Packers of food and household goods still stack cartons by hand at the end of the line, and cannot find people for the work. They need a six-axis palletizing robot arm, complete with stand and vacuum gripper, that a local dealer can bolt down beside a conveyor and later re-use for other handling. Cartons are 260 by 220 mm on top, 200 mm high and up to 10 kg, and are set edge to edge.

The arm works two shifts indoors, at 5 to 40 °C, in paper dust. The concrete floor takes M16 anchors. A separate cabinet supplies 220 V servo drives and a two-channel safety relay; air comes at 6 bar through a 6 mm tube. Without power the arm must hold its load. If control fails at full speed and load, the three main axes must be caught once the relay has cut the drives. Dealers' fitters must be able to change a wrist cable without redrawing the whole harness.

The maker, a machining and assembly shop, will build 300 a year and sell through dealers. Tooling may cost €60,000. Its mills take work up to 600 mm long; only a lighter gantry machine takes more.

| Target | Limit |
|---|---|
| Payload, gripper included | 20 kg |
| Peak load at tool face | 400 N |
| Reach to wrist centre | 1,717 mm |
| Carton tops, 700 to 1,400 mm from swing axis | 350 to 1,600 mm above floor |
| Swing | ±150° |
| Speed, main axes / wrist axes | at least 110 / 250°/s |
| Repeatability | ±0.5 mm |
| Rigid gripper, seen from above | within 260 by 220 mm |
| Stand on floor | within 620 by 620 mm |
| Mass with stand | 320 kg |
| Tool face | ISO 9409-1-50-4-M6 |
| Protection | IP54 |
| Works cost without cabinet | €9,500 |

The designer's answer:

## What the pallet asks of the arm

The upper arm and forearm are 775 mm each, with the forearm axis 105 mm above the elbow and the shoulder 160 mm ahead of the swing axis. Reach is 160 + 775 + √(775² + 105²) = 1,717 mm.

Cartons hang under a wrist that points down, and their tops lie 148 + 130 = 278 mm below its centre. The wrist bends 120°, and the gripper meets the forearm just before that, so the forearm can rise only 28°. At 1,400 mm out, where the arm is then all but stretched, the highest carton top is the stand's height plus 505 + 484 + 93 + 364 − 278 = 1,168 mm. An arm on the floor fails. A 500 mm stand leaves 68 mm of lift above the top layer; 600 mm leaves 168 mm, or about 130 mm where the upper arm has to pass over a full layer below, and I take that. This is less than a carton's height, so the far row of the top layer is placed first.

Working masses are estimates: upper arm 27 kg, elbow 24, forearm 17, wrist 7, payload 20. Stretched level with the wrist pointing down, they load the shoulder with 9.81 × (27 × 0.39 + 24 × 0.82 + 17 × 1.35 + 27 × 1.557) = 934 N m. About the stand's centre this becomes about 1,080 N m, while the machine's weight resists tipping with only 286 × 9.81 × 0.275 = 772 N m. The stand must be anchored: one M16 in each foot, whose pull in a runaway has to be worked out.

## A bare arm, with its elbow motor at the elbow

A parallel linkage would move the elbow motor down to the turret. That motor weighs 3.3 kg and costs the shoulder 3.3 × 9.81 × 0.775 = 25 N m, too little to pay for rods and bearings. A balancer is not needed either, since the shoulder drive holds the load within its rating.

The upper arm stands on one side only. A fork round the elbow would avoid twist, but needs a second bearing at each end. The twist is about 68 × 9.81 × 0.165 = 110 N m, which a closed hollow section with 9 mm walls takes at 110,000 / (2 × 11,000 × 9) = 0.6 MPa of shear; A356-T6 yields near 95. Its waist is 124 by 120 mm.

## Six drives against their loads

| Axis | Reduction | Needs, N m | Rated, N m |
|---|---|---|---|
| J1 swing | gears 3:1, cycloidal 36.75:1 | 812 | 840 |
| J2 shoulder | cycloidal 161:1 | 934 | 1,225 |
| J3 elbow | gears 65:23, cycloidal 59:1 | 314 | 420 |
| J4 roll | belt 2:1, strain wave 50:1 | 67 | 88 |
| J5 tilt | belt 1.25:1, strain wave 80:1 | 67 | 82 |
| J6 turn | strain wave 80:1 | 12 | 35 |

J1's figure brings about 155 kg m² to 150°/s in half a second; the motor's own rotor adds about 50 N m for that time, which the peak of 2,450 N m covers. J5's is a 13 kg carton, 378 mm from the axis, plus gripper and wrist. At J2, 121:1 would give only 9.55 × 121 × 0.8 = 924 N m. At 161:1 the 3,500 rpm motor still makes 130°/s.

The reducers are bought with their main bearings, which saves the shop six large bearing assemblies. J5 alone has a second support, a 6814 ball bearing whose outer ring floats, so the reducer locates the wrist.

## Gears at the elbow, belts in the forearm

The brakes sit in the motors. A broken belt at J3 would drop forearm and carton, so steel gears run there in the reducer's grease. At J5 the motor lies 207.5 mm behind the axis; a single gear pair would need wheels of 184 and 231 mm in a housing 158 mm high. J5 therefore has a belt, and so has J4; a broken one lets the wrist roll or tip. That stays open, even behind the fence listed below, until both have brakes on their reducers' inputs.

The gears are module 2, and each tooth is thinned by 0.1 mm. At J1 this play becomes 0.2 / 90 / 36.75 × 1,717 = 0.10 mm at full reach.

## Stops that bend once

At 150°/s the swing holds ½ × 155 × 2.62² = 532 J, and about 565 J with the rotor. A rigid stop would pass that shock into the castings. Each main axis instead strikes a soft S355 piece that bends and is renewed: a 25 mm pin at J1, and steel horns 20 and 12 mm thick at J2 and J3. The pin gives way at 25³/6 × 345 = 898 N m, or 20 kN at 45 mm, and absorbs 565 J in 36° of lean. J2's horn takes 580 J at 25 × 20² / 4 × 345 = 863 N m in 39°, J3's 175 J at 311 N m in 32°.

## Iron below, aluminium beyond the shoulder

Base and turret are ductile iron. Their mass does not load J2, and they carry the force of J1's stop. The large pieces from the upper arm outward are aluminium.

At 300 a year, sand casting suits the large shapes. Twelve patterns serve them all, while metal moulds of this size would strain the tooling budget. Milling the upper arm from solid would start with about 79 kg of aluminium for a piece of about 14 kg. The arm is 951 mm long, so it goes on the gantry machine, which cuts only the two hubs and the stops' pockets; most holes are drilled in a jig.

Castings get 1.2° of draft and 3 mm of stock on machined faces. The paired seats of J2 and J5 are each finished in one setting. Most flat metal pieces are laser-cut, and most round ones turned. The stand is welded from 60 by 4 mm square tube, and its top is faced before the legs are welded on.

The forearm tube is 102 mm outside and 88 inside. The 400 N load on a straight wrist bends its root by 400 × 0.635 = 254 N m, or 5.5 MPa. Cable room and stiffness set its size.

## Fifteen leads through the joints

A motor on the swing axis would block the best way for cables, so J1's motor stands 120 mm aside. Fifteen leads form a 43 mm bundle inside a 48 mm liner. J3, J4 and the J5 trunnion are hollow too. At J2 the harness loops outside, in a conduit behind the shoulder, and a coiled hose and lead hang between forearm and gripper.

Torsion cable good for 360° a metre has 510 mm free for J1's 165°, which is 324° a metre. Slim plugs at the elbow and wrist pass every guide, so each length can be made on a bench and changed alone.

## Holding a leaky carton

Two extruded bars carry thirty 40 mm bellows cups. At 0.6 bar they pull 30 × 1,257 mm² × 0.06 = 2,260 N, against 196 N for a 10 kg carton at 2 g. The excess leaves room for leaks at flaps and tape, though the ejector's flow has yet to be set against them, and a restrictor in each stem limits what an open cup wastes. The gripper weighs about 7 kg.

## Building and opening it

The turret, with J1's reducer and gear, is lowered over the cable tube and bolted from below. The base goes on the stand, then come the J2 drive, J1's motor, the upper arm, the bench-built elbow, forearm and wrist. Belts are tensioned by sliding the motor plates. Harness, grease, covers and gripper follow, and the axes are zeroed at their dimples. Gasketed covers open onto both belts and the plugs inside the arm.

## Check against the brief

- Payload: 20 kg is held within the rated torques above. Starts at J2 to J5 add to them; the effective torque over a work cycle, and the drives' life in two shifts at 5 to 40 °C, must be worked out before release. Peak load: to be tested on the complete arm. The forearm tube sees 5.5 MPa, but with the arm stretched J2 and J3 briefly pass their rated torques, within their peaks of 3,060 and 840 N m.
- Reach: met, 1,717 mm.
- Carton heights: met; the far upper corner allows 1,768 mm against 1,600, and over the four corners J2 needs −18 to 79°, J3 −42 to 43° and J5 −21 to 94°, within the axis limits.
- Swing: met, ±165° for ±150°.
- Speed: met by the ratings, 130°/s at the slowest main axis and 280°/s at the slowest wrist axis, where 110 and 250 are asked.
- Repeatability: to be tested.
- Gripper outline: met, 258 by 218 mm. At exactly 260 by 220 mm nothing would be left for tolerances or paint. The coiled hose and lead hang outside it.
- Stand: met, 550 by 550 mm over the feet, within 620 by 620.
- Mass: met by the estimate of 273 kg, limit 320; to be weighed.
- Tool face: met for the threads, the 31.5 mm bore, the pin hole and the 63 mm rim. The flange is 84 mm across at its screws, where a tool that centres on the rim would not fit, so the rim stands 6 mm ahead of them, notched to let their heads through. Each M5 screw pulls about 9 kN, which shears the 3 mm of steel under its head at 9,000 / (π × 8.5 × 3) = 112 MPa. The flange stays 14 mm thick, so the rim takes nothing off the lift above the top layer.
- IP54: to be tested.
- Holding without power: missed, and J4 and J5 need brakes that no belt can part from the joint. Every motor has a brake, still to be tested, but a broken J4 or J5 belt defeats it, and the cups hold the carton only while air is supplied. The arm therefore runs only inside a fence, which the dealer puts up. Its gate lock needs power to open from outside, and the cabinet gives it that only when the drives are cut, the arm has had time to come to rest and the ejector's vacuum switch reports no carton. From inside, a handle opens the lock even without power, and cuts the drives. An air tank behind a non-return valve must still feed the ejector until the arm has set the carton down; its volume has to be worked out from the ejector's air use and the longest power cut to be bridged.
- Runaway: missed at the top speed of J1's motor; otherwise met by calculation once the relay has cut power, and to be tested. The stops are not sized for a drive that keeps pushing. J1's motor can also reach 3,500 / 110.25 × 6 = 190°/s, which takes 58° of lean, and the pin keeps hold only to 55°: a fail-safe speed limit or a stronger pin is needed.
- Wrist cables: met by the plugs at elbow and wrist; the leads that flex at J5 are the J6 motor's own and are changed with it.
- Cost and tooling: not costed. Sand castings, bought reducers, standard servos and laser-cut plates are meant to serve both, but quotes have to be summed against €9,500 and €60,000.

The model below has no air tank, no brakes on the reducers' inputs at J4 and J5, no fail-safe speed limit or stronger pin at J1, and no fence or gate lock yet, and that holds up the arm's release.

design.py (build123d, millimetres) builds the pieces and their assembly, and ends with product, the parts list, where each made piece names the folder of its shop programs. Its other words: bodies: what moves as one, the first standing still; joins: how the copies of a body hold; joints: a tree, each at 0 in the pose drawn; couples: gears, screws, belts and cables; cables: drawn only; order: each copy with the way it comes from, and how far; show: about six seconds of the product at work; stands: false if it is held, hung or bolted down; mounted: what a wall, door or bench holds; yearly: how many are made in a year; spec: the ratings, loads, sizes and flows of such a product; drives: what moves each axis; tools: tool points with their payload. Part 1 of 5:

FILE: design.py
"""Six-axis palletizing arm, 20 kg at 1717 mm, on a welded pedestal, with a two-bar vacuum gripper."""

import math
from functools import cache
from typing import NamedTuple

from build123d import *


# ---------------------------------------------------------------- axes
PEDESTAL_H = 600
SHOULDER = (160, 505)  # J2: ahead of J1, above the mounting face
ARM_L = 775  # J2 to J3
ELBOW_RISE = 105  # J3 to the forearm axis
FOREARM_L = 775  # J3 to J5, along the forearm
WRIST_L = 148  # J5 to the tool flange
POSE = {"J1": 10, "J2": -18, "J3": 39, "J4": 0, "J5": 69, "J6": -10}  # from: arm upright, forearm level, wrist straight
LIMITS = {"J1": (-165, 165), "J2": (-85, 150), "J3": (-160, 70), "J4": (-170, 170), "J5": (-120, 120), "J6": (-360, 360)}

BASE = Pos(0, 0, PEDESTAL_H)
TURRET = BASE * Rot(0, 0, POSE["J1"])
ARM = TURRET * Pos(SHOULDER[0], 0, SHOULDER[1]) * Rot(0, POSE["J2"], 0)
ELBOW = ARM * Pos(0, 0, ARM_L) * Rot(0, POSE["J3"], 0)
FOREARM = ELBOW * Pos(0, 0, ELBOW_RISE) * Rot(POSE["J4"], 0, 0)
FORK = FOREARM * Pos(FOREARM_L, 0, 0)
WRIST = FORK * Rot(0, POSE["J5"] - 90, 0)
TOOL = WRIST * Pos(0, 0, -WRIST_L) * Rot(0, 0, POSE["J6"])

# ---------------------------------------------------------------- shop sizes
DRAFT = math.tan(math.radians(1.2))
STOCK = 3  # on the machined faces of castings
FIT = 0.04  # off the diameter of a pilot in its H7 seat
TIGHT = 0.02  # on the diameter of a ground bearing seat (m5)
GAP = 0.1  # between the fixed and the moving part of a bought unit
LEAD = 0.8  # lead-in chamfer
DOWEL_ROOM = 1  # each way along a dowel's slot
PITCH = {3: 0.5, 4: 0.7, 5: 0.8, 6: 1, 8: 1.25, 10: 1.5, 12: 1.75, 16: 2}
CLEAR = {3: 3.4, 4: 4.5, 5: 5.5, 6: 6.6, 8: 9, 10: 11, 12: 13.5, 16: 18}
COUNTERBORE = {3: 6.5, 4: 8, 5: 10, 6: 11, 8: 15, 10: 18, 12: 20, 16: 34}
CAP_HEAD = {3: (5.5, 2.5), 4: (7, 3), 5: (8.5, 4), 6: (10, 5), 8: (13, 6), 10: (16, 8), 12: (18, 10), 16: (24, 14)}  # ISO 4762: head, key
WASHER = {5: (5.3, 10, 1), 6: (6.4, 12, 1.6), 8: (8.4, 16, 1.6), 10: (10.5, 20, 2), 16: (17, 30, 3)}  # ISO 7089, 300 HV: bore, outside, thickness
SUNK_HEAD = 2.24  # ISO 10642: head over thread diameter
CORD, GLAND_W, GLAND_H = 2, 2.7, 1.5  # O-ring, and the step round a pilot that it lies in
SEAL_T = 0.5  # fibre gaskets under the covers of the moving links
KEYS = {5: (2, 2.3), 6: (2.5, 2.8), 8: (3, 3.3)}  # DIN 6885-1, by the key's width: rise above the shaft, depth in the hub
CUT = Mode.SUBTRACT


# ---------------------------------------------------------------- sketch tools
# A feature stands along an axis "x", "y" or "z". Across it, (u, v) are the two other coordinates in the
# order x, y, z; along it lie levels. A "way" such as "-y" is the side from which a tool or a screw comes.
# An outline is a list of corners (u, v, radius), anticlockwise; a negative radius is a hollow corner.
def spot(axis, u, v, level):
    return Vector({"x": (level, u, v), "y": (u, level, v), "z": (u, v, level)}[axis[-1]])


def sign(way):
    return -1 if way[0] == "-" else 1


def heading(way):
    return spot(way, 0, 0, sign(way))


def opposite(way):
    return "+-"[sign(way) > 0] + way[-1]


def seat_at(way, centre, level, turn=0):
    """The place of a part whose own z points along way; its own x is turned from u toward v."""
    return Plane(spot(way, *centre, level), spot(way, *polar(1, turn), 0), heading(way)).location


def polar(radius, angle, centre=(0, 0)):
    return centre[0] + radius * math.cos(math.radians(angle)), centre[1] + radius * math.sin(math.radians(angle))


def circle_of(pcd, count, start=0, centre=(0, 0)):
    return [polar(pcd / 2, start + 360 * k / count, centre) for k in range(count)]


def grid(us, vs):
    return [(u, v) for u in us for v in vs]


def rect(u0, u1, v0, v1, r):
    return [(u0 + r, v0 + r, r), (u1 - r, v0 + r, r), (u1 - r, v1 - r, r), (u0 + r, v1 - r, r)]


def pad(centre, width, height, r, turn=0):
    corners = rect(-width / 2, width / 2, -height / 2, height / 2, r)
    return [(*polar(math.hypot(u, v), math.degrees(math.atan2(v, u)) + turn, centre), r) for u, v, _ in corners]


def disc(centre, d):
    return [(*centre, d / 2)]


def inset(corners, by):
    return [(u, v, r - by) for u, v, r in corners]


def straights(corners):
    """The tangent from each corner to the next: start, end and the angle of its outward normal."""
    lines = []
    for (u0, v0, r0), (u1, v1, r1) in zip(corners, corners[1:] + corners[:1]):
        angle = math.degrees(math.atan2(v1 - v0, u1 - u0) - math.acos((r0 - r1) / math.hypot(u1 - u0, v1 - v0)))
        lines.append((polar(r0, angle, (u0, v0)), polar(r1, angle, (u1, v1)), angle))
    return lines


def outline(axis, corners, level):
    if len(corners) == 1:
        u, v, r = corners[0]
        return Face(Wire.make_circle(r, Plane(seat_at(axis, (u, v), level))))
    lines, edges = straights(corners), []
    for (u, v, r), (_, arrive, before), (leave, end, after) in zip(corners, lines[-1:] + lines[:-1], lines):
        sweep = (after - before) % 360 if r > 0 else -((before - after) % 360)
        if r:
            arc = arrive, polar(r, before + sweep / 2, (u, v)), leave
            edges.append(Edge.make_three_point_arc(*(spot(axis, *p, level) for p in arc)))
        edges.append(Edge.make_line(spot(axis, *leave, level), spot(axis, *end, level)))
    return Face(Wire(edges))


def rounded_polygon(points):
    """A face through (point, fillet radius) pairs."""
    face = Face(Wire.make_polygon([p for p, _ in points]))
    for point, radius in points:
        if radius:
            face = face.fillet_2d(radius, [face.vertices().sort_by_distance(point)[0]])
    return face


def turned(axis, profile, centre=(0, 0), mode=Mode.ADD):
    """Revolves a profile of (radius, level) or (radius, level, fillet)."""
    way = polar(1, 77)
    sketch = rounded_polygon([(spot(axis, centre[0] + r * way[0], centre[1] + r * way[1], level), sum(f)) for r, level, *f in profile])
    return revolve(sketch, Axis(spot(axis, *centre, 0), spot(axis, 0, 0, 1)), mode=mode)


def slab(axis, corners, start, end, mode=Mode.ADD):
    return extrude(outline(axis, corners, start), abs(end - start), spot(axis, 0, 0, end - start).normalized(), mode=mode)


def rod(axis, d, start, end, centre=(0, 0), mode=Mode.ADD):
    return slab(axis, disc(centre, d), start, end, mode)


def stepped(axis, corners, steps, rounds=(0, 0), mode=Mode.ADD):
    """Lofts an outline through (level, inset) steps, and rounds its first and last edge."""
    solid = Solid.make_loft([outline(axis, inset(corners, by), level).outer_wire() for level, by in steps], ruled=True)
    for (level, _), radius in zip((steps[0], steps[-1]), rounds):
        if radius:
            rim = solid.edges().filter_by_position(Axis((0, 0, 0), spot(axis, 0, 0, 1)), level - 0.01, level + 0.01)
            solid = solid.fillet(radius, [e for e in rim if abs(e.bounding_box().size.dot(spot(axis, 0, 0, 1))) < 0.01])
    return add(solid, mode=mode)


def drafted(axis, corners, *levels, parting=None, rounds=(0, 0), mode=Mode.ADD):
    """A cast boss: full size at the parting (the first level, if none is given), with draft from there."""
    parting = levels[0] if parting is None else parting
    steps = [(level, abs(level - parting) * DRAFT) for level in dict.fromkeys((levels[0], parting, levels[-1]))]
    return stepped(axis, corners, steps, rounds, mode)


# ---------------------------------------------------------------- machined features
class Drilled(NamedTuple):
    """kind: drill, flat (a counterbore), sink (90 degrees), ream, tap or tap through."""

    way: str
    points: list
    top: float
    d: float
    depth: float
    kind: str = "drill"

    def pilot(self):
        """Diameter and depth of the drill that goes before a tap or a reamer."""
        if self.kind == "ream":
            return round(self.d - 0.2, 1) if self.d < 13 else round(self.d) - 0.25, self.depth + 1.5
        return round((self.d - PITCH[self.d]) * 10 + 0.01) / 10, self.depth + 2 * PITCH[self.d] * (self.kind == "tap")

    def profile(self):
        r, point = self.d / 2, 0.6
        if self.kind == "sink":
            return [(0, 0), (r, 0), (0, r)]
        if self.kind in ("tap", "ream"):
            d, deep = self.pilot()
            return [(0, 0), (r, 0), (r, self.depth), (d / 2, self.depth), (d / 2, deep), (0, deep + point * d / 2)]
        return [(0, 0), (r, 0), (r, self.depth), (0, self.depth + point * r * (self.kind == "drill"))]

    def solids(self):
        one = Solid.revolve(Face(Wire.make_polygon([(r, 0, -deep) for r, deep in self.profile()])), 360, Axis.Z)
        return [one.moved(seat_at(self.way, p, self.top, 13)) for p in self.points]


class Facing(NamedTuple):
    """An open face at level, over u0 to u1 and v0 to v1."""

    way: str
    span: tuple
    level: float
    stock: float = STOCK

    def solids(self):
        return [Solid.extrude(outline(self.way, rect(*self.span, 0), self.level), heading(self.way) * (self.stock + 0.5))]


class Recess(NamedTuple):
    """A pocket or a bore from top to floor. band: how much metal stands inside its wall, if not all; fit: an H7 seat with a lead-in;
    island: the diameter that stays standing in its middle."""

    way: str
    corners: list
    top: float
    floor: float
    band: float = 0
    fit: bool = False
    island: float = 0
    lead: float = LEAD

    def solids(self):
        floor = outline(self.way, self.corners, self.floor)
        if self.island:
            floor = floor.make_holes([outline(self.way, disc(self.corners[0][:2], self.island), self.floor).outer_wire()])
        return [Solid.extrude(floor, spot(self.way, 0, 0, self.top - self.floor)), *(LeadIn(*self[:3], self.lead).solids() if self.fit else [])]


class Slot(NamedTuple):
    """For a dowel, from top to floor: a close fit across, with room along."""

    way: str
    corners: list
    top: float
    floor: float

    def solids(self):
        return Recess(*self).solids()


class LeadIn(NamedTuple):
    """The chamfer at the mouth of a bore."""

    way: str
    corners: list
    top: float
    lead: float = LEAD

    def solids(self):
        u, v, r = self.corners[0]
        return [Solid.make_cone(r + self.lead, r - self.lead, 2 * self.lead, Plane(seat_at(opposite(self.way), (u, v), self.top)))]


class BackFace(NamedTuple):
    """A face of diameter d on the far side of a wall, cut through the wall's bore by a disc that is width thick."""

    way: str
    bore: float
    d: float
    level: float
    width: float

    def solids(self):
        return [Solid.extrude(outline(self.way, disc((0, 0), self.d), self.level), heading(self.way) * -self.width)]


def machine(features):
    for feature in features:
        add(feature.solids(), mode=CUT)


def o_ring_step(way, centre, pilot, level):
    return Recess(way, disc(centre, pilot + 2 * GLAND_W), level, level - sign(way) * GLAND_H, band=8)


def o_ring_groove(way, centre, bore, level):
    """In the face round a pilot that is too short to give up a step."""
    return o_ring_step(way, centre, bore, level)._replace(island=bore)


def zero_mark(way, point, level):
    """Each axis has a dimple on both of its links, and they line up at its zero. That finds the motor's turn again
    after a change of motor, belt or battery, and the encoder gives the angle within the turn."""
    return Drilled(way, [point], level + sign(way) * 0.5, 3, 1.2)


class Screws(NamedTuple):
    """A set of screws: their heads, or their washers, bear at level seat and clamp grip; sunk is the depth of the counterbore."""

    body: str
    frame: Location
    way: str
    points: list
    seat: float
    grip: float
    size: int
    length: int
    sunk: float = 0
    flush: bool = False
    washer: bool = False

    @property
    def piece(self):
        return f"{'Countersunk screw' if self.flush else 'Screw'} M{self.size}x{self.length}"

    def clear(self, beyond=0.5):
        top = self.seat + sign(self.way) * self.sunk
        wide = WASHER[self.size][1] + 1 if self.washer else COUNTERBORE[self.size]
        holes = [Drilled(self.way, self.points, top, wide, self.sunk, "flat")] * bool(self.sunk)
        holes.append(Drilled(self.way, self.points, self.seat, CLEAR[self.size], self.grip + beyond))
        return holes + [Drilled(self.way, self.points, self.seat, SUNK_HEAD * self.size + 0.1, 0, "sink")] * self.flush

    def tapped(self, through=0):
        top = self.seat - sign(self.way) * self.grip
        if through:
            return Drilled(self.way, self.points, top, self.size, through, "tap through")
        return Drilled(self.way, self.points, top, self.size, math.ceil(self.length - self.grip + 2 * PITCH[self.size]), "tap")

    def seats(self):
        return [self.frame * seat_at(self.way, p, self.seat) for p in self.points]

    def places(self):
        return [seat * Pos(0, 0, WASHER[self.size][2] if self.washer else 0) for seat in self.seats()]


class Dowels(NamedTuple):
    """ISO 2338 pins across a joint face: pressed half their length into the piece below, as seen from way."""

    body: str
    frame: Location
    way: str
    points: list
    level: float
    d: int
    length: int

    @property
    def piece(self):
        return f"Dowel {self.d}x{self.length}"

    def pressed(self):
        return Drilled(self.way, self.points, self.level, self.d - 0.02, self.length / 2, "ream")

    def slipped(self):
        return Drilled(opposite(self.way), self.points, self.level, self.d + 0.03, self.length / 2 + 1, "ream")

    def through(self, thickness):
        """The same hole, reamed from the far face of its piece."""
        return Drilled(self.way, self.points, self.level + sign(self.way) * thickness, self.d + 0.03, thickness + 1, "ream")

    def slotted(self, hole, pilot):
        """The slip hole as a slot that points at the pilot's centre: the pilot locates the piece, and the pin only clocks it."""
        (u, v), = self.points
        angle = math.degrees(math.atan2(v - pilot[1], u - pilot[0]))
        ends = [(*polar(way * DOWEL_ROOM, angle, (u, v)), hole.d / 2) for way in (-1, 1)]
        return Slot(hole.way, ends, hole.top, hole.top - sign(hole.way) * hole.depth)

    def places(self):
        return [self.frame * seat_at(self.way, p, self.level - sign(self.way) * self.length / 2) for p in self.points]


class Motor(NamedTuple):
    frame: int
    length: int
    flange: int
    pilot: int
    pcd: int
    screw: int
    shaft: int
    shaft_l: int
    key: int
    cap: int  # length of the encoder cap
    leads: bool = False  # flying leads, which end in slim plugs, in place of sockets

    @property
    def pilot_h(self):
        return 5 if self.frame > 100 else 3

    @property
    def shoulder(self):
        """From the flange to the shoulder of the shaft."""
        return self.pilot_h + 1

    @property
    def key_top(self):
        return self.shaft / 2 + KEYS[self.key][0]

    @property
    def keyway_top(self):
        return self.shaft / 2 + KEYS[self.key][1]

    def holes(self, centre=(0, 0)):
        return circle_of(self.pcd, 4, 45, centre)

    def plugs(self):
        """Power and encoder plug on the motor's own +x side: across, along, height, diameter."""
        if self.frame > 100:
            return [(0, self.length - 80, 24, 30), (0, self.length - 22, 12, 22)]
        if self.leads:
            return [(-6, self.length - 64, 7, 8), (6, self.length - 20, 1, 8)]
        return [(-9, self.length - 62, 8, 14), (6, self.length - 20, 8, 12)]


MOTOR_2000 = Motor(130, 230, 15, 110, 145, 8, 22, 55, 8, 41)
MOTOR_1000 = Motor(80, 150, 8, 70, 90, 6, 19, 35, 6, 24)
MOTOR_400 = Motor(60, 133, 7, 50, 70, 5, 14, 30, 5, 22)
MOTOR_400_LEADS = MOTOR_400._replace(leads=True)
MOTOR_200 = MOTOR_400_LEADS._replace(length=116)
SHAFT_SCREWS = {22: (8, 25), 19: (6, 20)}  # in the shaft's end (DIN 332 D), by its diameter: size, length
END_WASHERS, END_PLAY = {6: (25, 5), 8: (30, 6)}, 0.5  # outside, thickness; and how far it stays off the shaft's end


def end_screw(body, frame, way, centre, flange, motor):
    """With its washer, it clamps a pinion against the shoulder of the motor's shaft."""
    size, length = SHAFT_SCREWS[motor.shaft]
    grip = END_WASHERS[size][1] + END_PLAY
    return Screws(body, frame, way, [centre], flange + sign(way) * (motor.shaft_l + grip), grip, size, length, flush=True)


class Reducer(NamedTuple):
    """way points from the output face, which lies at level face, to the input. Lengths count from that face."""

    way: str
    face: float
    output_d: int
    body_d: int
    flange_d: int
    spigot_d: int
    core_d: int
    lengths: tuple  # to the case, its flange, its spigot and its end
    ratio: float

    def level(self, length):
        return self.face + sign(self.way) * length

    @property
    def front(self):
        return self.level(self.lengths[1])

    @property
    def back(self):
        return self.level(self.lengths[2])

    @property
    def end(self):
        return self.level(self.lengths[3])

    @property
    def flange_t(self):
        return self.lengths[2] - self.lengths[1]


J1_UNIT = Reducer("+z", 240, 168, 199, 250, 199, 73, (6, 43, 63, 72), 36.75)
J2_UNIT = Reducer("+y", -101, 150, 182, 221, 182, 40, (8, 29, 51, 71), 161)
J3_UNIT = Reducer("+y", -107, 112, 140, 170, 140, 58, (14, 30, 50, 65), 59)
J4_UNIT = Reducer("-x", 272, 108, 116, 142, 110, 46, (3, 4, 32, 50), 50)
J5_UNIT = Reducer("-y", -48, 78, 84, 110, 84, 30, (2, 12, 32, 34), 80)
J6_UNIT = Reducer("+z", -134, 78, 84, 110, 84, 30, (2, 12, 32, 38), 80)
HUB_D, HUB_PILOT, HUB_PILOT_H, HUB_PCD = 64, 42, 3, 52  # input flange of the J4 unit
J3_HOLLOW, J4_HOLLOW = 46, 36
WRIST_PILOT, WRIST_PILOT_H = 36, 3  # on the output of the J5 and J6 units
BELT_PITCH, BELT_BACK, PITCH_LINE = 5, 1.7, 0.57  # HTD 5M
GROOVE_R, GROOVE_H, GROOVE_FLARE = 1.6, 2.2, 0.3


def pulley_r(teeth):
    return teeth * BELT_PITCH / (2 * math.pi) - PITCH_LINE


# ---------------------------------------------------------------- pedestal
PEDESTAL_W, TUBE, TUBE_WALL, TUBE_R = 450, 60, 4, 6
TOP_T, FOOT_T, FOOT_W, FOOT_OUT = 12, 10, 120, 20
LOW_RAIL_Z = 140
LEG_AT = (PEDESTAL_W - TUBE) / 2
LEG_L, RAIL_L = PEDESTAL_H - TOP_T - FOOT_T, PEDESTAL_W - 2 * TUBE
ANCHOR_AT = (36, 36)  # for an M16 floor anchor

# ---------------------------------------------------------------- base
BASE_W, BASE_PAD_H, BASE_H, BOLT_SQUARE = 350, 25, 214, 290
SIDE_Y, SIDE_W, SIDE_H, SIDE_T = -162, 150, 142, 2
REAR_X, REAR_W, REAR_Z, REAR_T = -232, 210, (15, 160), 6
SIDE_OPENING, REAR_OPENING = rect(-62, 62, 18, SIDE_H - 18, 10), rect(-87, 87, REAR_Z[0] + 14, REAR_Z[1] - 14, 10)
FOAM_T, SPACER_T, SPACER_D = 3, 2, 8  # gaskets under the two covers, squeezed by a third down to steel spacers
# A runaway trips the cabinet's safety relay at the limit, so the stops of J1 to J3, met 3 to 5 degrees further on, take the energy of links,
# payload and rotor at full speed, with no help from the brakes. Each is a piece of S355 that bends (at 345 MPa) and is then renewed;
# the castings stay whole at the force that it reaches as it hardens.
# J1: a pin in a urethane sleeve, struck 45 above its socket. It bends at 900 N m or 20 kN (the drive gives 14, the base bears 28),
# takes the 565 J in 36 degrees of lean, and keeps hold of the striker to 55 degrees.
J1_STOP, J1_STOP_Z, J1_POST, STOP_SLEEVE_D = (-172, 0), 204, (56, 64), 40
J1_POST_PAD, J1_POST_ROOT = pad(J1_STOP, *J1_POST, 14), REAR_Z[1] - 2
STOP_PIN_D, STOP_PIN_L, STOP_SOCKET = 25, 110, 52
J1_TUBE_D, J1_TUBE_BORE, J1_RING_D, J1_RING_H, J1_TUBE_TOP = 60, 52, 84, 4, 358
J1_TUBE_TIP, J1_TUBE_CONE = 55.5, 6  # lead-in for the lip seal (ISO 6194), at 20 degrees
LINER_BORE, LINER_TIGHT, LINER_LIP, LINER_FOOT = 48, 0.15, (55, 2), 213  # acetal, pressed in: it covers the tube's rim and the base's edge
J1_GLAND_D = 78  # O-ring on the collar of the cable tube
BASE_BOLTS = Screws("base", BASE, "+z", grid(*[(-BOLT_SQUARE / 2, BOLT_SQUARE / 2)] * 2), BASE_PAD_H - 2, BASE_PAD_H - 2, 16, 60, 2)
BASE_DOWELS = Dowels("base", BASE, "+z", [(105, 150), (-105, 150)], 0, 10, 16)  # the second stands in a slot
J1_PCD = 130
J1_OUTPUT_SCREWS = Screws("base", BASE, "-z", circle_of(J1_PCD, 9, 10), 220, 20, 12, 40, 6)
JACKING_HOLES = Drilled("+z", circle_of(J1_PCD, 3, 70), J1_UNIT.face + STOCK, 8, 27, "tap through")  # to press the reducer off
J1_DOWEL = Dowels("base", BASE, "+z", [polar(J1_PCD / 2, 30)], J1_UNIT.face, 8, 16)
# J1's grease goes in at the top of the drum, down through the reducer and its carrier, and out at the plug above the side cover
DRAIN_AT, DRAIN_D, DRAIN_Z, DRAIN_Y = polar(J1_PCD / 2, 270), 8, 190, -137
J1_DRAIN = Drilled("-y", [(0, DRAIN_Z)], DRAIN_Y, 8, 14, "tap")
J1_TUBE_PIN = Dowels("base", BASE, "+z", [(0, 34)], J1_UNIT.face - J1_RING_H, 3, 6)  # holds the tube against the seal's drag
SIDE_SCREWS = Screws("base", BASE, "-y", grid((-55, 55), (8, SIDE_H - 9)), SIDE_Y - SIDE_T, SIDE_T + SPACER_T, 4, 12)
REAR_SCREWS = Screws("base", BASE, "-x", grid((-96, 96), (32, 88, 144)), REAR_X - REAR_T, REAR_T + SPACER_T, 4, 16)
SOCKETS, SOCKET_W, SOCKET_H, SOCKET_T = [(-52, 88), (4, 88)], 43, 113, 4  # power and encoder socket, size 16 B
SOCKET_CUT, SOCKET_HOLES = (35, 82), grid((-16, 16), (-51.5, 51.5))
SOCKET_SCREWS = Screws("base", BASE, "-x", [(u + a, v + b) for u, v in SOCKETS for a, b in SOCKET_HOLES],
                       REAR_X - REAR_T - SOCKET_T, SOCKET_T, 4, 10)
AIR_INLET, EARTH_AT = (58, 108), (58, 58)
LUG_T = 2
PLATE_EARTH = Screws("base", BASE, "+x", [EARTH_AT], REAR_X + LUG_T, LUG_T, 6, 8)
BASE_EARTH = Screws("base", BASE, "-z", [(-40, 0)], 218 - LUG_T, LUG_T, 6, 10)
CLAMP_X, CLAMP_Z, CLAMP_T, CLAMP_TAB = -104, 90, 14, 6  # grips the harness 510 before the turret's gland, for J1's twist
CLAMP_SCREWS = Screws("base", BASE, "-x", grid((-30, 30), (46,)), CLAMP_X - CLAMP_TAB, CLAMP_TAB, 6, 16)
BOARD_AT, BOARD_SIZE, BOARD_T, STANDOFF_H = (0, 96), (90, 44), 1.6, 8  # encoder back-up board
BOARD_HOLES = grid((-40, 40), (-17, 17))
PACK_AT, PACK_TAB = (0, 46), 3
INSIDE_Y = SIDE_Y + STANDOFF_H
BOARD_SCREWS = Screws("base", BASE, "+y", [(u + BOARD_AT[0], v + BOARD_AT[1]) for u, v in BOARD_HOLES], INSIDE_Y + BOARD_T, BOARD_T, 3, 6)
PACK_SCREWS = Screws("base", BASE, "+y", grid((-40, 40), PACK_AT[1:]), INSIDE_Y + PACK_TAB, PACK_TAB, 3, 8)

# ---------------------------------------------------------------- turret
DRUM_D, DRUM_TOP, FLANGE_D, FLANGE_T, SKIRT_D, LUG_PCD = 270, 355, 304, 11, 259, 304
DRUM_FOOT = J1_UNIT.front
LUG_ANGLES = (60, 120, 240, 300)  # J1's striker stands at the front, and the flange is plain at the back
FLANGE_LUGS = [pad(polar(LUG_PCD / 2 - 5, angle), 34, 28, 8, angle) for angle in LUG_ANGLES]
# The striker is a steel T, screwed and dowelled under a lug of the turret's flange
STRIKER_AT, STRIKER_L, STRIKER_H, STRIKER_FOOT, STRIKER_HORN, STRIKER_PITCH = (-J1_STOP[0], 0), 76, 34, 16, 32, 55
STRIKER_LUG = rect(DRUM_D / 2 - 14, STRIKER_AT[0] + 14, -STRIKER_L / 2, STRIKER_L / 2, 8)
DRUM_BOSS, DRUM_BOSS_D, DRUM_BOSS_H = (30, 312), 24, 10
SKIRT_GAP, SKIRT_BORE = 2, 251  # between machined faces: over the base's shoulder, and round the heads of the J1 case screws
CHEEK_Y, TURRET_PARTING = (-42, -20), -31
RING_D, RING_FACE, J2_MOTOR_Y = 260, -92, 10
J2_BOSS_R, RING_STEP_R, RING_STEP_Y = 97, 108, -5  # the motor's boss on the ring's back, and the step round it
# Behind the cheek, a buttress takes J1's torque from the drum right into that boss
BUTTRESS = [(63, DRUM_TOP, 10), (115, DRUM_TOP, 10), (115, 464, 10), (63, 428, 10)]
BUTTRESS_ANGLE, BUTTRESS_Y, BUTTRESS_SLOPE, BUTTRESS_BLEND = 235, 4, 20, 7  # where its back leaves the boss, how it rises, and the fillet there
BUTTRESS_BACK = Plane(spot("y", *polar(J2_BOSS_R, BUTTRESS_ANGLE, SHOULDER), BUTTRESS_Y),
                      z_dir=spot("y", *polar(-math.tan(math.radians(BUTTRESS_SLOPE)), BUTTRESS_ANGLE), 1))
# The spur gears of J1 and J3 are ground on bore and faces after hardening, and go to a gear grinder for their flanks (ISO 1328 grade 6);
MODULE, GEAR_TEETH, PINION_TEETH, BACKLASH = 2, 90, 30, 0.1
J1_MOTOR_ANGLE, J1_MOTOR_Z = 106, 396
J1_MOTOR_AT = polar(MODULE * (GEAR_TEETH + PINION_TEETH) / 2, J1_MOTOR_ANGLE)
J1_MOTOR_PAD = pad(J1_MOTOR_AT, 132, 132, 10)
GEAR_Z, GEAR_W, GEAR_COLLAR = 318, 15, 1
PINION_Z, PINION_W = 316, 18
PINION_BEARING, PINION_BEARING_Z = (45, 68, 12), 345  # 6909: it carries the tooth force, which acts beyond the motor's shaft
J1_BEARING, J1_SEAL = (70, 90, 10), (J1_TUBE_D, 80, 8)  # 6814; bore, outside, width
J1_BEARING_Z = GEAR_Z + GEAR_W + GEAR_COLLAR
J1_SEAL_Z = J1_BEARING_Z + J1_BEARING[2] + 1
# A gland in a collar of the drum shuts J1's bore, and grips every lead so that it turns with the turret
COLLAR_D, COLLAR_BORE, COLLAR_TOP, TRANSIT_FLANGE = 80, 64, 373, (76, 3)
J2_LUG_Y = -62  # how far out the struck faces of J2's lugs reach: the bent horn passes beyond
GEAR = TURRET * Rot(0, 0, J1_MOTOR_ANGLE)
PINION_TURN = J1_MOTOR_ANGLE + 180 + 180 / PINION_TEETH
J1_CASE_SCREWS = Screws("turret", TURRET, "-z", circle_of(233, 16, J1_MOTOR_ANGLE + 180 / 16)[1:-1], DRUM_FOOT, J1_UNIT.flange_t, 8, 35)
GEAR_SCREWS = Screws("J1 input", GEAR, "+z", circle_of(90, 6), GEAR_Z + GEAR_W, GEAR_W, 5, 20, flush=True)
SKIRT_SCREWS = Screws("turret", TURRET, "-z", [polar(LUG_PCD / 2, angle) for angle in LUG_ANGLES], DRUM_FOOT - 8, 8, 6, 16, 30)
STRIKER_SCREWS = Screws("turret", TURRET, "-z", grid(STRIKER_AT[:1], (-STRIKER_PITCH / 2, STRIKER_PITCH / 2)), DRUM_FOOT - 8, 8, 8, 25, STRIKER_FOOT - 8)
STRIKER_DOWEL = Dowels("turret", TURRET, "-z", [STRIKER_AT], DRUM_FOOT, 12, 20)  # with the screws' friction it takes 36 kN
SKIRT_DOWEL = Dowels("turret", TURRET, "-z", [polar(140, 270)], DRUM_FOOT, 6, 12)  # clocks the zero mark
J1_MOTOR_SCREWS = Screws("turret", TURRET, "+z", MOTOR_2000.holes(J1_MOTOR_AT), J1_MOTOR_Z + MOTOR_2000.flange, MOTOR_2000.flange, 8, 25)
J2_CASE_SCREWS = Screws("turret", TURRET, "-y", circle_of(202, 16, 180 / 16, SHOULDER), J2_UNIT.front, J2_UNIT.flange_t, 8, 35)
J2_MOTOR_SCREWS = Screws("turret", TURRET, "+y", MOTOR_2000.holes(SHOULDER), J2_MOTOR_Y + MOTOR_2000.flange, MOTOR_2000.flange, 8, 25)
J1_END_SCREW = end_screw("J1 rotor", TURRET, "-z", J1_MOTOR_AT, J1_MOTOR_Z, MOTOR_2000)
J1_GREASE_PORTS = Drilled("+z", [(-30, -78), (-78, 10), (68, 48)], DRUM_TOP, 8, 13, "tap through")  # fill and vents
J1_LEVEL_PORT = Drilled("+y", [(J1_MOTOR_AT[0], 326)], 166, 8, 14, "tap through")  # in a pad on the pinion's housing
J2_GREASE_PORTS = Drilled("+y", circle_of(150, 2, 90, SHOULDER), J2_MOTOR_Y, 8, 22, "tap through")  # fill and drain
BRACKET_X, BRACKET_Z, BRACKET_T, BRACKET_R, BRACKET_REACH = (-6, 46), (462, 556), 3, 3, 60
BRACKET_EYE, EYE_D = (20, 14), 36
CONDUIT_D, CONDUIT_GRIP = 42, 22  # corrugated, size 36, round the leads that cross J2
BRACKET_SCREWS = Screws("turret", TURRET, "+y", grid((8, 32), (474,)), CHEEK_Y[1] + BRACKET_T, BRACKET_T, 6, 12)

# ---------------------------------------------------------------- upper arm
ARM_PARTING, ARM_BACK, ARM_WALL, ARM_BEVEL, ARM_BACK_BEVEL = -146, -105, 9, 26, 29
ARM_RIDGE_R = 22
HUB_Y, HUB_FACE, HUB_COVER_T = -95, -163, 4
ELBOW_HUB = (0, ARM_L)
# level, half width, outer face, and the roof of the room inside
ARM_ROWS = [(0, 95, -180, -150), (110, 83, -216, -176), (220, 72, -224, -214), (330, 65, -225, -216),
            (440, 62, -225, -216), (550, 64, -224, -214), (660, 69, -214, -186), (ARM_L, 75, -184, -150)]
HUBS = [((0, 0), 196, 166, 140), (ELBOW_HUB, 156, 130, 107)]  # centre, hub, cover, opening
CLAMP_PADS, ARM_FRONT = [(0, 168), (0, 495)], -230
ARM_ENTRY, ARM_PAD_Y = (0, 260), -103  # the harness enters the back of the arm
J2_OUTPUT_SCREWS = Screws("arm", ARM, "-y", circle_of(116, 16, 180 / 16) + circle_of(70, 4, 45), J2_UNIT.face - 20, 20, 10, 35, washer=True)
J3_OUTPUT_SCREWS = Screws("arm", ARM, "-y", circle_of(88, 8, 22.5, ELBOW_HUB), J3_UNIT.face - 16, 16, 8, 30, washer=True)
ARM_EARTH = Screws("arm", ARM, "-y", [(-30, 0)], J2_OUTPUT_SCREWS.seat - LUG_T, LUG_T, 6, 10)
J2_DOWEL = Dowels("arm", ARM, "-y", [(0, 36)], J2_UNIT.face, 8, 16)
J3_DOWEL = Dowels("arm", ARM, "-y", [(0, ARM_L + 44)], J3_UNIT.face, 6, 12)
HUB_COVER_Y = HUB_FACE - SEAL_T - HUB_COVER_T
HUB_SCREWS = [Screws("arm", ARM, "-y", circle_of(opening + 12, 4, 45, centre), HUB_COVER_Y, HUB_COVER_T + SEAL_T, 4, 12, flush=True)
              for centre, _, _, opening in HUBS]


class Stop(NamedTuple):
    """A steel T, sunk in the arm at place, with a urethane buffer on each side of its horn."""

    place: tuple
    turn: float
    length: int
    height: int
    foot: int
    horn: int
    pitch: int
    screw: tuple  # size, length
    rib: tuple  # across the arm's room, under the pocket: width, depth
    wall: int  # round the pocket

    def pocket(self):
        return pad(self.place, self.length + 0.4, STOP_W + 13, 6.5, self.turn)

    def pad(self):
        return inset(self.pocket(), -self.wall)

    def screws(self):
        points = [polar(way * self.pitch / 2, self.turn, self.place) for way in (-1, 1)]
        return Screws("arm", ARM, "+y", points, STOP_FLOOR + self.foot / 2, self.foot / 2, *self.screw)


# J2: the horn is struck 34 from its root. It bends at 860 N m or 25 kN (the drive gives 20; arm and turret bear 32, of which the screws' friction takes 13),
# and takes 580 J, with the arm's fall, in 39 degrees of lean.
# J3: the horn is struck 19 from its root. It bends at 310 N m or 16 kN (the drive gives 7, arm and elbow bear 21),
# and takes 175 J in 32 degrees of lean. Both keep hold of their lugs to 55 degrees.
J2_STOP_R, J2_STOP_ANGLE, J3_STOP_R, STOP_W, STOP_FLOOR = 153, 79, 117, 25, -119
J2_STOP = Stop(polar(J2_STOP_R, J2_STOP_ANGLE), J2_STOP_ANGLE - 90, 86, 73, 20, 20, 62, (10, 30), (30, 33), 14)
J3_STOP = Stop((0, ARM_L - J3_STOP_R), 0, 70, 48, 12, 12, 48, (8, 20), (24, 17), 9)
ARM_STOPS = [J2_STOP, J3_STOP]
ARM_STOP_SCREWS = [stop.screws() for stop in ARM_STOPS]
BUFFER_D, BUFFER_H, BUFFER_STUD = 25, 10, 5.5
EAR_AT, EAR_HOLE = (120, ARM_L - 16), 9
BUSH_L = 12  # the rubber bush that grips the harness beyond J4
GUIDE_D, GUIDE_BORE, GUIDE_L, GUIDE_FLANGE, GUIDE_FLANGE_T = 34, 30, 120, 56, 3  # cable guide of J4
J3_GUIDE_D, J3_GUIDE_BORE, J3_GUIDE_L = 44, 40, 108  # a plug passes it beside the other ten leads

# ---------------------------------------------------------------- elbow
BOX_X, BOX_TOP, BOX_W, BOX_WALL, BOX_R = (-22, 182), 218, 136, 6, 8
BOX_INSIDE_X, GUSSET_R = -12, 30  # the drum's wall ends at the box's room, and runs out on the gear chamber's wall in a gusset
J4_AXIS = (0, ELBOW_RISE)
J3_TEETH, J3_MOTOR_ANGLE = (23, 65), 20  # spur gears in the reducer's grease: steel all the way from the brake to the forearm
J3_MOTOR_AT, J3_MOTOR_Y = polar(MODULE * sum(J3_TEETH) / 2, J3_MOTOR_ANGLE), 2  # its pad is 17 thick, so that its threads end blind
J3_MOTOR_PAD = pad(J3_MOTOR_AT, MOTOR_1000.frame + 5, MOTOR_1000.frame + 5, 10)
J3_MOTOR_RING, J3_MOTOR_LEAD = 72.6, 0.3  # the O-ring lies outside the pilot, which so enters by 2.2
J3_GEAR, J3_GEAR_Y, J3_GEAR_W, J3_HUB_D = ELBOW * seat_at("+y", (0, 0), 0, J3_MOTOR_ANGLE), -33, 12, 90
J3_PINION_TURN = J3_MOTOR_ANGLE + 180 + 180 / J3_TEETH[0]
J3_WEB_Y, J3_ROOF, J3_SEAL = -38, (-15, -5), (55, 70, 8)  # floor and roof of the gear chamber
J3_CHAMBER = [(0, 0, 84), (*MOTOR_1000.holes(J3_MOTOR_AT)[3], 14), (*MOTOR_1000.holes(J3_MOTOR_AT)[0], 8)]
J3_GREASE_PORTS = Drilled("+y", circle_of(140, 2, 90), J3_ROOF[1], 8, J3_ROOF[1] - J3_ROOF[0] + 1, "tap through")  # fill and drain
PEAR_LOBE = polar(123, J3_MOTOR_ANGLE)
PEAR = [(0, 0, 93), (*PEAR_LOBE, 63)]
PEAR_Y, PEAR_TOP = 92, 159
J3_LUG_W, J3_LUG_Y, J3_LUG_RAMP = 32, -85, 22  # J3's stop lugs grow out of the reducer's ring, and have a buttress behind
PEAR_RIM, LID_RIM, BACK_RIM = PEAR_Y + SEAL_T, BOX_TOP + SEAL_T, BOX_X[0] - SEAL_T  # of the covers, on their gaskets
J4_TEETH, J4_CENTRES = (24, 48), 75  # belt 335-5M-9
J4_MOTOR_AT = (0, ELBOW_RISE + J4_CENTRES)
J4_HUB_X, J4_BELT_X, J4_PLATE_X, PLATE_T, BELT_W = 214, 156, 137, 6, 9  # the belt passes in the 8 between shaft and front wall
J4_PULLEY_X, J4_PULLEY_W = 153, 14
J4_PLATE_Y, J4_PLATE_Z = (-46, 46), [J4_MOTOR_AT[1] + up for up in (2, 10, 18)]  # the plate's two bosses: a screw at each end
SLOT_TRAVEL = 5  # of the motor plates, to tension the belts
CAP_AT, CAP_Y, CAP_D, CAP_H, CAP_T = (53, 168), -72, 84, 40, 5
LID_H, BACK_H, BACK_Z = 20, 11, (102, 216)
LID_OPENING, BACK_OPENING, CAP_OPENING = rect(-9, 169, -55, 55, 10), rect(-54, 54, 112, 206, 8), 50
# The forearm's harness unplugs under the J3 motor cover, 570 before the wrist's bush, for J4's twist. Each lead has a slim plug
# of its own, which passes every guide, so that the harnesses are made and tested on a bench
PLUG_D, PLUG_L, PLUG_SPREAD = 14, 50, 2.35
JUNCTION_AT, JUNCTION_Y, JUNCTION_T = (-56, 0), 68, 8
JUNCTION_SCREWS = Screws("elbow", ELBOW, "+y", [polar(74, angle) for angle in (145, 215)], JUNCTION_Y + JUNCTION_T, JUNCTION_T, 4, 16)
J3_CASE_SCREWS = Screws("elbow", ELBOW, "-y", circle_of(156, 12, J3_MOTOR_ANGLE)[1:], J3_UNIT.front, J3_UNIT.flange_t, 6, 30)
J3_GEAR_SCREWS = Screws("J3 input", J3_GEAR, "+z", circle_of(76, 6), J3_GEAR_Y + J3_GEAR_W, J3_GEAR_W, 5, 20, flush=True)
J3_MOTOR_SCREWS = Screws("elbow", ELBOW, "+y", MOTOR_1000.holes(J3_MOTOR_AT), J3_MOTOR_Y + MOTOR_1000.flange, MOTOR_1000.flange, 6, 16)
J3_END_SCREW = end_screw("J3 rotor", ELBOW, "-y", J3_MOTOR_AT, J3_MOTOR_Y, MOTOR_1000)
J4_CASE_SCREWS = Screws("elbow", ELBOW, "+x", circle_of(128, 12, 15, J4_AXIS), J4_UNIT.front - 6, J4_UNIT.flange_t - 6, 5, 30, 6)
J4_HUB_SCREWS = Screws("J4 input", ELBOW, "-x", circle_of(HUB_PCD, 4, 45, J4_AXIS), J4_HUB_X - 35,
                       35, 4, 40, J4_HUB_X - 35 - J4_PULLEY_X - J4_PULLEY_W)
J4_PULLEY_SCREWS = Screws("J4 input", ELBOW, "-x", circle_of(HUB_PCD + 2, 4, 0, J4_AXIS), J4_PULLEY_X, J4_PULLEY_W, 4, 25)
J4_PLATE_SCREWS = Screws("elbow", ELBOW, "-x", grid(J4_PLATE_Y, J4_PLATE_Z[::2]), J4_PLATE_X, PLATE_T, 5, 16, washer=True)
# Their threads are cut from the front, above the nose, through holes that are plugged afterwards
J4_TAP_HOLES = Drilled("+x", J4_PLATE_SCREWS.points, BOX_X[1], 6, 24, "flat")
J4_PLATE_THREADS = Drilled("+x", J4_PLATE_SCREWS.points, BOX_X[1] - J4_TAP_HOLES.depth, 5, 18, "tap through")
J4_PLATE_SEATS = Drilled("-x", grid(J4_PLATE_Y, J4_PLATE_Z), J4_PLATE_X + PLATE_T - STOCK, 15.5, STOCK, "flat")
J4_MOTOR_SCREWS = Screws("elbow", ELBOW, "-x", MOTOR_400.holes(J4_MOTOR_AT), J4_PLATE_X - MOTOR_400.flange, MOTOR_400.flange, 5, 12)
PEAR_SCREWS = Screws("elbow", ELBOW, "+y", [polar(99, 75), *[polar(92, a) for a in (122, 172, 235, 295)],
                                            *[polar(62, a, PEAR_LOBE) for a in (-40, 85)]],
                     PEAR_Y + 8, 8, 5, 16, PEAR_TOP - PEAR_Y - 8)
LID_SCREWS = Screws("elbow", ELBOW, "+z", grid((15, 82, 149), (-61.5, 61.5)), BOX_TOP + 5, 5, 4, 10, LID_H - 5)
BACK_SCREWS = Screws("elbow", ELBOW, "-x", grid((-60, 60), (120, 196)), BOX_X[0] - 5, 5, 4, 10, BACK_H - 5)
CAP_PCD = 72
CAP_SCREWS = Screws("elbow", ELBOW, "-y", circle_of(CAP_PCD, 4, 45, CAP_AT), CAP_Y - SEAL_T - CAP_T, SEAL_T + CAP_T, 4, 12)

# ---------------------------------------------------------------- forearm
ADAPTER_X, ADAPTER_D = (270, 288), 152
TUBE_X, TUBE_D, TUBE_BORE, TUBE_FLANGE_D, TUBE_FLANGE_T, TUBE_PILOT, TUBE_PILOT_H = (288, 451), 102, 88, 148, 12, 104, 3
TIP_PILOT, TIP_BORE, TIP_T, TIP_PCD, NECK_T = 98, 52, 24, 70, 16  # the wrist is screwed to a flange inside the tube
NECK_X = TUBE_X[1] - FOREARM_L
NECK_MOUTH = NECK_X - TUBE_PILOT_H + 0.5
J5_TEETH, J5_CENTRES = (24, 30), 207.5  # belt 550-5M-9
OVAL = [(-J5_CENTRES, 0, 79), (0, 0, 79)]
FORK_GAP, FORK_FLOOR, FORK_Y, THROAT_X, OVAL_H = 50, 62, 76, -122, 28
OVAL_RIM, OVAL_INSET = FORK_Y + SEAL_T, 5
NOSE_RELIEF, RELIEF_X = 6, (-118, -104, -50, -30)  # in the fork's inner edges: the wrist's nose stays 5 off them at J5's limits
J5_MOTOR_AT, J5_MOTOR_Y, J5_BELT_Y = (-J5_CENTRES, 0), -64, -93
J5_BEARING = (70, 90, 10)  # 6814; its outer ring floats in a plain bore, as the reducer locates the wrist
J5_BEARING_Y = FORK_GAP + 2
OUTLETS = [(0, 69), (-20, 69)]  # air and signal for the gripper
OUTLET_Z, OUTLET_STEM, OUTLET_BARB = -76, 9, 20
J4_OUTPUT_SCREWS = Screws("forearm", FOREARM, "+x", circle_of(88, 8, 22.5), J4_UNIT.face + 5, 5, 6, 16, 8, washer=True)
J4_DOWEL = Dowels("forearm", FOREARM, "+x", [(0, -44)], J4_UNIT.face, 6, 12)
TUBE_ROOT_SCREWS = Screws("forearm", FOREARM, "+x", circle_of(130, 8, 22.5), TUBE_X[0] + TUBE_FLANGE_T - 1, TUBE_FLANGE_T - 1, 6, 25, washer=True)
TUBE_TIP_SCREWS = Screws("forearm", FORK, "+x", circle_of(TIP_PCD, 6), NECK_X + NECK_T, NECK_T, 8, 35, washer=True)
TUBE_DOWELS = [Dowels("forearm", FOREARM, "+x", [(0, 65)], TUBE_X[0], 6, 12), Dowels("forearm", FORK, "-x", [(0, TIP_PCD / 2)], NECK_X, 6, 12)]
KEY_HOLES = Drilled("+x", TUBE_TIP_SCREWS.points, THROAT_X, 18, 62)  # for a 3/8 in bit socket on its extension; plugged afterwards
# The flying leads of the J5 and J6 motors plug in under the oval cover: J5 encoder and power, J6 encoder and power
WRIST_PLUGS, WRIST_PLUG_X = grid((72,), (-22, -4, 14, 32)), -105
WRIST_PLUG_SCREWS = Screws("forearm", FORK, "+y", grid((WRIST_PLUG_X,), (-39, 49)), FORK_FLOOR + 4, 4, 4, 12)
J5_CASE_SCREWS = Screws("forearm", FORK, "-y", circle_of(98, 6), J5_UNIT.back, J5_UNIT.flange_t, 5, 30)
J5_PLATE_SCREWS = Screws("forearm", FORK, "-y", grid((-J5_CENTRES - 16, -J5_CENTRES + 16), (-43, 43)),
                         J5_MOTOR_Y - PLATE_T, PLATE_T, 5, 16, washer=True)
J5_MOTOR_SCREWS = Screws("forearm", FORK, "+y", MOTOR_400.holes(J5_MOTOR_AT), J5_MOTOR_Y + MOTOR_400.flange, MOTOR_400.flange, 5, 12)
OVAL_POINTS = [polar(67, a) for a in (-50, 50)] + grid((-J5_CENTRES / 2,), (-67, 67)) + [polar(67, a, J5_MOTOR_AT) for a in (130, 230)]

OVAL_SCREWS = [Screws("forearm", FORK, way, OVAL_POINTS, sign(way) * (FORK_Y + 5), 5, 4, 12, OVAL_H - 5) for way in ("+y", "-y")]

# ---------------------------------------------------------------- wrist
NOSE_D, NOSE_Z, BODY_Y = 120, J6_UNIT.back, -J5_UNIT.face
TRUNNION_PILOT, TRUNNION_BORE, TRUNNION_COLLAR, TRUNNION_Y = 38, 32, 75, 66
J6_ADAPTER_T, J6_PILOT_H = 8, 4.5  # the adapter's one bore centres the motor on a pilot of the reducer
J6_MOTOR_Z = J6_UNIT.end + J6_ADAPTER_T
TOOL_D, TOOL_T = 84, WRIST_L + J6_UNIT.face
TOOL_PCD, TOOL_BORE, TOOL_BORE_H, TOOL_PIN = 50, 31.5, 6, 6  # ISO 9409-1-50-4-M6; bore and pin hole are H7
TOOL_RIM_D, TOOL_RIM_H = 63, 6  # its outer rim, h8, turned after the holes are drilled: their counterbores leave the notches
TOOL_SEAT = TOOL_RIM_H + 5  # the heads of the J6 output screws end behind the rim
J5_PCD, J5_HUB_D = 56, 78
J5_DOWEL = Dowels("wrist", WRIST, "+y", [polar(J5_PCD / 2, 22.5)], -BODY_Y, 6, 12)
J5_OUTPUT_SCREWS = Screws("wrist", WRIST, "+y", circle_of(J5_PCD, 8), -BODY_Y + 7, 7, 6, 16, washer=True)
TRUNNION_SCREWS = Screws("wrist", WRIST, "+y", circle_of(60, 4, 22.5), TRUNNION_Y, TRUNNION_Y - BODY_Y, 4, 25)
J6_CASE_SCREWS = Screws("wrist", WRIST, "-z", circle_of(98, 6), J6_UNIT.front, J6_UNIT.flange_t, 5, 30)
J6_ADAPTER_SCREWS = Screws("wrist", WRIST, "+z", circle_of(72, 4), J6_MOTOR_Z - 4.5, J6_ADAPTER_T - 4.5, 4, 10, 4.5)
J6_MOTOR_SCREWS = Screws("wrist", WRIST, "+z", MOTOR_200.holes(), J6_MOTOR_Z + MOTOR_200.flange, MOTOR_200.flange, 5, 12)
J6_OUTPUT_SCREWS = Screws("tool", TOOL, "-z", circle_of(66, 6), TOOL_SEAT, TOOL_T - TOOL_SEAT, 5, 12, TOOL_SEAT)
J6_DOWEL = Dowels("tool", TOOL, "-z", [polar(33, 270)], TOOL_T, 6, 12)

# ---------------------------------------------------------------- gripper
GRIP_PLATE, CARRIER_PLATE, GRIP_T = (204, 156), (250, 190), 12
BAR_W, BAR_H, BAR_L, BAR_X, BAR_ROOF, BAR_FLOOR = 126, 52, 196, 66, 5, 10
BAR_TOP, BAR_SLOT = -2 * GRIP_T, 8
BAR_Z = BAR_TOP - BAR_H / 2
END_T, GASKET_T, GASKET_SEAT = 11, 1, 0.8  # the cap clamps on metal and squeezes its gasket by a fifth
CUP_D, CUP_H, CUP_PITCH, CUP_THREAD = 40, 54, 42, 10
CUP_POINTS = grid([CUP_PITCH * k for k in (-1, 0, 1)], [CUP_PITCH * k for k in (-2, -1, 0, 1, 2)])
BAR_PORTS = grid((-56, 56), (-19, 19))
VACUUM_Y, VACUUM_D, EJECTOR_SIZE = 66, 8, (152, 20, 16)  # twin ejector behind the flange
EJECTOR_AT, VACUUM_PORTS = (0, VACUUM_Y), grid((-BAR_X, BAR_X), (VACUUM_Y,))
CARTON = (260, 220, 200)
BARS = [TOOL * Pos(x, 0, BAR_Z) for x in (BAR_X, -BAR_X)]
GRIP_SCREWS = Screws("tool", TOOL, "-z", circle_of(TOOL_PCD, 4, 45), -GRIP_T + 7, GRIP_T - 7, 6, 12, 7)
GRIP_DOWEL = Dowels("tool", TOOL, "+z", [(0, TOOL_PCD / 2)], 0, TOOL_PIN, 12)  # comes off with the gripper
BAR_SCREWS = Screws("tool", TOOL, "+z", grid((-87, -45, 45, 87), (-52, 52)), -GRIP_T - 6.5, GRIP_T - 6.5, 6, 16, 6.5)
CARRIER_SCREWS = Screws("tool", TOOL, "+z", grid((-86, 86), (-22, 22)), -6.5, GRIP_T - 6.5, 6, 16, 6.5)
EJECTOR_SCREWS = Screws("tool", TOOL, "+z", grid((-50, 50), (VACUUM_Y,)), 11, 11, 4, 20, EJECTOR_SIZE[2] - 11)
END_SCREWS = [Screws("tool", bar, way, BAR_PORTS, sign(way) * (BAR_L / 2 + 6), 6, 4, 12, END_T - 6)
              for bar in BARS for way in ("+y", "-y")]


# ================================================================ castings
# Each has its outer body with stock, the room that the core leaves, and a list of machined features.
def casting(outer, room, cuts):
    with BuildPart() as piece:
        add(outer)
        if room:
            add(room, mode=CUT)
        machine(cuts)
    return piece.part


def blend(piece, radius):
    """Fillets the seams that the last feature made."""
    fillet(piece.edges(Select.NEW), radius)


@cache
def base_outer():
    half = BASE_W / 2
    with BuildPart() as base:
        drafted("z", rect(-half + 16, half - 16, -half + 16, half - 16, 20), -STOCK, 18, rounds=(0, 3))
        turned("z", [(0, 0), (156, 0), (155, 22), (148, 30, 12), (134, 158, 40), (132, BASE_H + STOCK), (96.5, BASE_H + STOCK, 2),
                     (95, J1_UNIT.face + STOCK), (0, J1_UNIT.face + STOCK)])
        loft([outline("z", rect(-half_w, half_w, 110, y, 4), z) for half_w, y, z in ((24, 154, 16), (18, 134, BASE_H - 4))], ruled=True)  # rib
        for x, y in grid((-1, 1), (-1, 1)):
            drafted("z", pad((x * (half - 42), y * (half - 42)), 84, 84, 22), -STOCK, BASE_PAD_H, rounds=(0, 4))
        drafted("z", rect(-SIDE_W / 2 - 4, SIDE_W / 2 + 4, SIDE_Y - 3, -60, 6), -STOCK, SIDE_H + 3, rounds=(0, 2))
        blend(base, 5)
        drafted("z", rect(REAR_X - 3, -60, -REAR_W / 2 - 2, REAR_W / 2 + 2, 8), *REAR_Z, rounds=(0, 3))
        blend(base, 5)
        stepped("z", rect(-172, -80, -70, 70, 30), [(REAR_Z[1] - 2, 0), (184, 20)], (0, 5))
        blend(base, 6)
        drafted("z", J1_POST_PAD, J1_POST_ROOT, J1_STOP_Z + STOCK)
        blend(base, 5)
        drafted("z", pad((-184, 0), 22, 104, 4), REAR_Z[1] - 2, 190, rounds=(0, 3))  # ties the post to the lugs beside it
        for y in (-52, 52):
            drafted("z", pad((-192, y), 42, 24, 6), REAR_Z[1] - 2, 198, rounds=(0, 4))
        drafted("z", rect(-9, 9, DRAIN_Y - 0.8, -120, 3), SIDE_H, DRAIN_Z + 10, rounds=(0, 2))  # rib up to the drain
        slab("y", rect(-85, 85, -10, 160, 0), SIDE_Y + SPACER_T, SIDE_Y - 10, CUT)
        slab("x", rect(-120, 120, 0, 170, 0), REAR_X + SPACER_T, REAR_X - 10, CUT)
    return base.part


@cache
def base_room():
    with BuildPart() as room:
        turned("z", [(0, -10), (138, -10), (138, 25), (124, 156, 40), (122, 199, 8), (84, 199, 5),
                     (84, 217, 6), (23, 217), (23, 250), (0, 250)])
        slab("x", rect(-95, 95, REAR_Z[0] + 10, REAR_Z[1] - 10, 10), REAR_X + 12, -60)
        slab("x", REAR_OPENING, REAR_X - 10, -60)
        slab("y", SIDE_OPENING, SIDE_Y - 10, -60)
        slab("x", rect(-135, DRAIN_AT[1] + 10, DRAIN_Z - 10, 230, 8), -9, 9, CUT)  # web round the drain
        slab("y", rect(-145, CLAMP_X + 16, REAR_Z[0], REAR_Z[0] + 10, 3), -42, 42, CUT)  # shelf and upstand for the harness clamp
        slab("y", rect(CLAMP_X, CLAMP_X + 16, REAR_Z[0], 56, 3), -42, 42, CUT)
        stepped("z", pad(J1_STOP, 76, 150, 30), [(REAR_Z[1] - 9, 0), (REAR_Z[1] - 22, 16)], mode=CUT)  # under the stop pin's socket
    return room.part


BASE_CUTS = [
    Facing("-z", (-180, 180, -180, 180), 0), J1_OUTPUT_SCREWS.clear()[0], BASE_DOWELS.slipped()._replace(points=BASE_DOWELS.points[:1]),
    Recess("-z", [(*polar(way * 2, 0, BASE_DOWELS.points[1]), BASE_DOWELS.slipped().d / 2) for way in (-1, 1)], 0, BASE_DOWELS.slipped().depth),
    Drilled("-z", BASE_EARTH.points, 214, COUNTERBORE[12], 4, "flat"),
    Facing("+z", (-100, 100, -100, 100), J1_UNIT.face), Recess("+z", pad(J1_STOP, J1_POST[0] + 4, J1_POST[1] + 4, 12), J1_STOP_Z + STOCK, J1_STOP_Z),
    Recess("+z", disc((0, 0), 272), BASE_H + STOCK, BASE_H, island=204),
    Recess("+z", disc((0, 0), J1_RING_D), J1_UNIT.face, J1_UNIT.face - J1_RING_H, 20, True),
    Recess("+z", disc((0, 0), J1_TUBE_BORE + 1), J1_UNIT.face - J1_RING_H, 216, 4),
    Drilled("+z", J1_OUTPUT_SCREWS.points, J1_UNIT.face, CLEAR[12], 22), J1_DOWEL.pressed(),
    J1_TUBE_PIN.pressed(), Drilled("+z", [J1_STOP], J1_STOP_Z, STOP_PIN_D, STOP_SOCKET, "ream"),
    Drilled("+z", [DRAIN_AT], J1_UNIT.face, DRAIN_D, J1_UNIT.face - DRAIN_Z + 1), o_ring_step("+z", DRAIN_AT, DRAIN_D, J1_UNIT.face)._replace(band=0),
]
BASE_SIDE_HOLES = [SIDE_SCREWS.tapped(), REAR_SCREWS.tapped(), BASE_EARTH.tapped(), CLAMP_SCREWS.tapped(17),
                   J1_DRAIN, Drilled("-y", J1_DRAIN.points, DRAIN_Y, 6, DRAIN_AT[1] - DRAIN_Y), zero_mark("-y", (0, BASE_H - 6), -132.3)]


def make_base():
    return casting(base_outer(), base_room(), [*BASE_CUTS, *BASE_BOLTS.clear(), JACKING_HOLES, *BASE_SIDE_HOLES])


@cache
def skirt_outer():
    top, r = DRUM_FOOT + STOCK, SKIRT_D / 2
    with BuildPart() as skirt:
        turned("z", [(r - 6.8, top), (FLANGE_D / 2, top), (FLANGE_D / 2 - 0.4, DRUM_FOOT - FLANGE_T, 2), (r + 0.6, DRUM_FOOT - FLANGE_T, 3),
                     (r - 0.4, SKIRT_EDGE - STOCK), (r - 5.2, SKIRT_EDGE - STOCK)])
        for angle, point in zip(LUG_ANGLES, SKIRT_SCREWS.points):
            drafted("z", pad(point, 24, 28, 8, angle), top, DRUM_FOOT - 16, rounds=(0, 2))
            blend(skirt, 3)
    return skirt.part


SKIRT_EDGE = BASE_H + SKIRT_GAP
SKIRT_CUTS = [Recess("+z", disc((0, 0), 340), DRUM_FOOT + STOCK, DRUM_FOOT, 50), Recess("+z", disc((0, 0), SKIRT_BORE), DRUM_FOOT, DRUM_FOOT - 11, 4),
              Recess("-z", disc((0, 0), SKIRT_D + 8), SKIRT_EDGE - STOCK, SKIRT_EDGE, 12), *SKIRT_SCREWS.clear(),
              SKIRT_DOWEL.slipped()]
SKIRT_MARK = zero_mark("-y", (0, SKIRT_EDGE + 6), -SKIRT_D / 2 + 0.2)


def make_j1_skirt():
    return casting(skirt_outer(), None, [*SKIRT_CUTS, SKIRT_MARK])
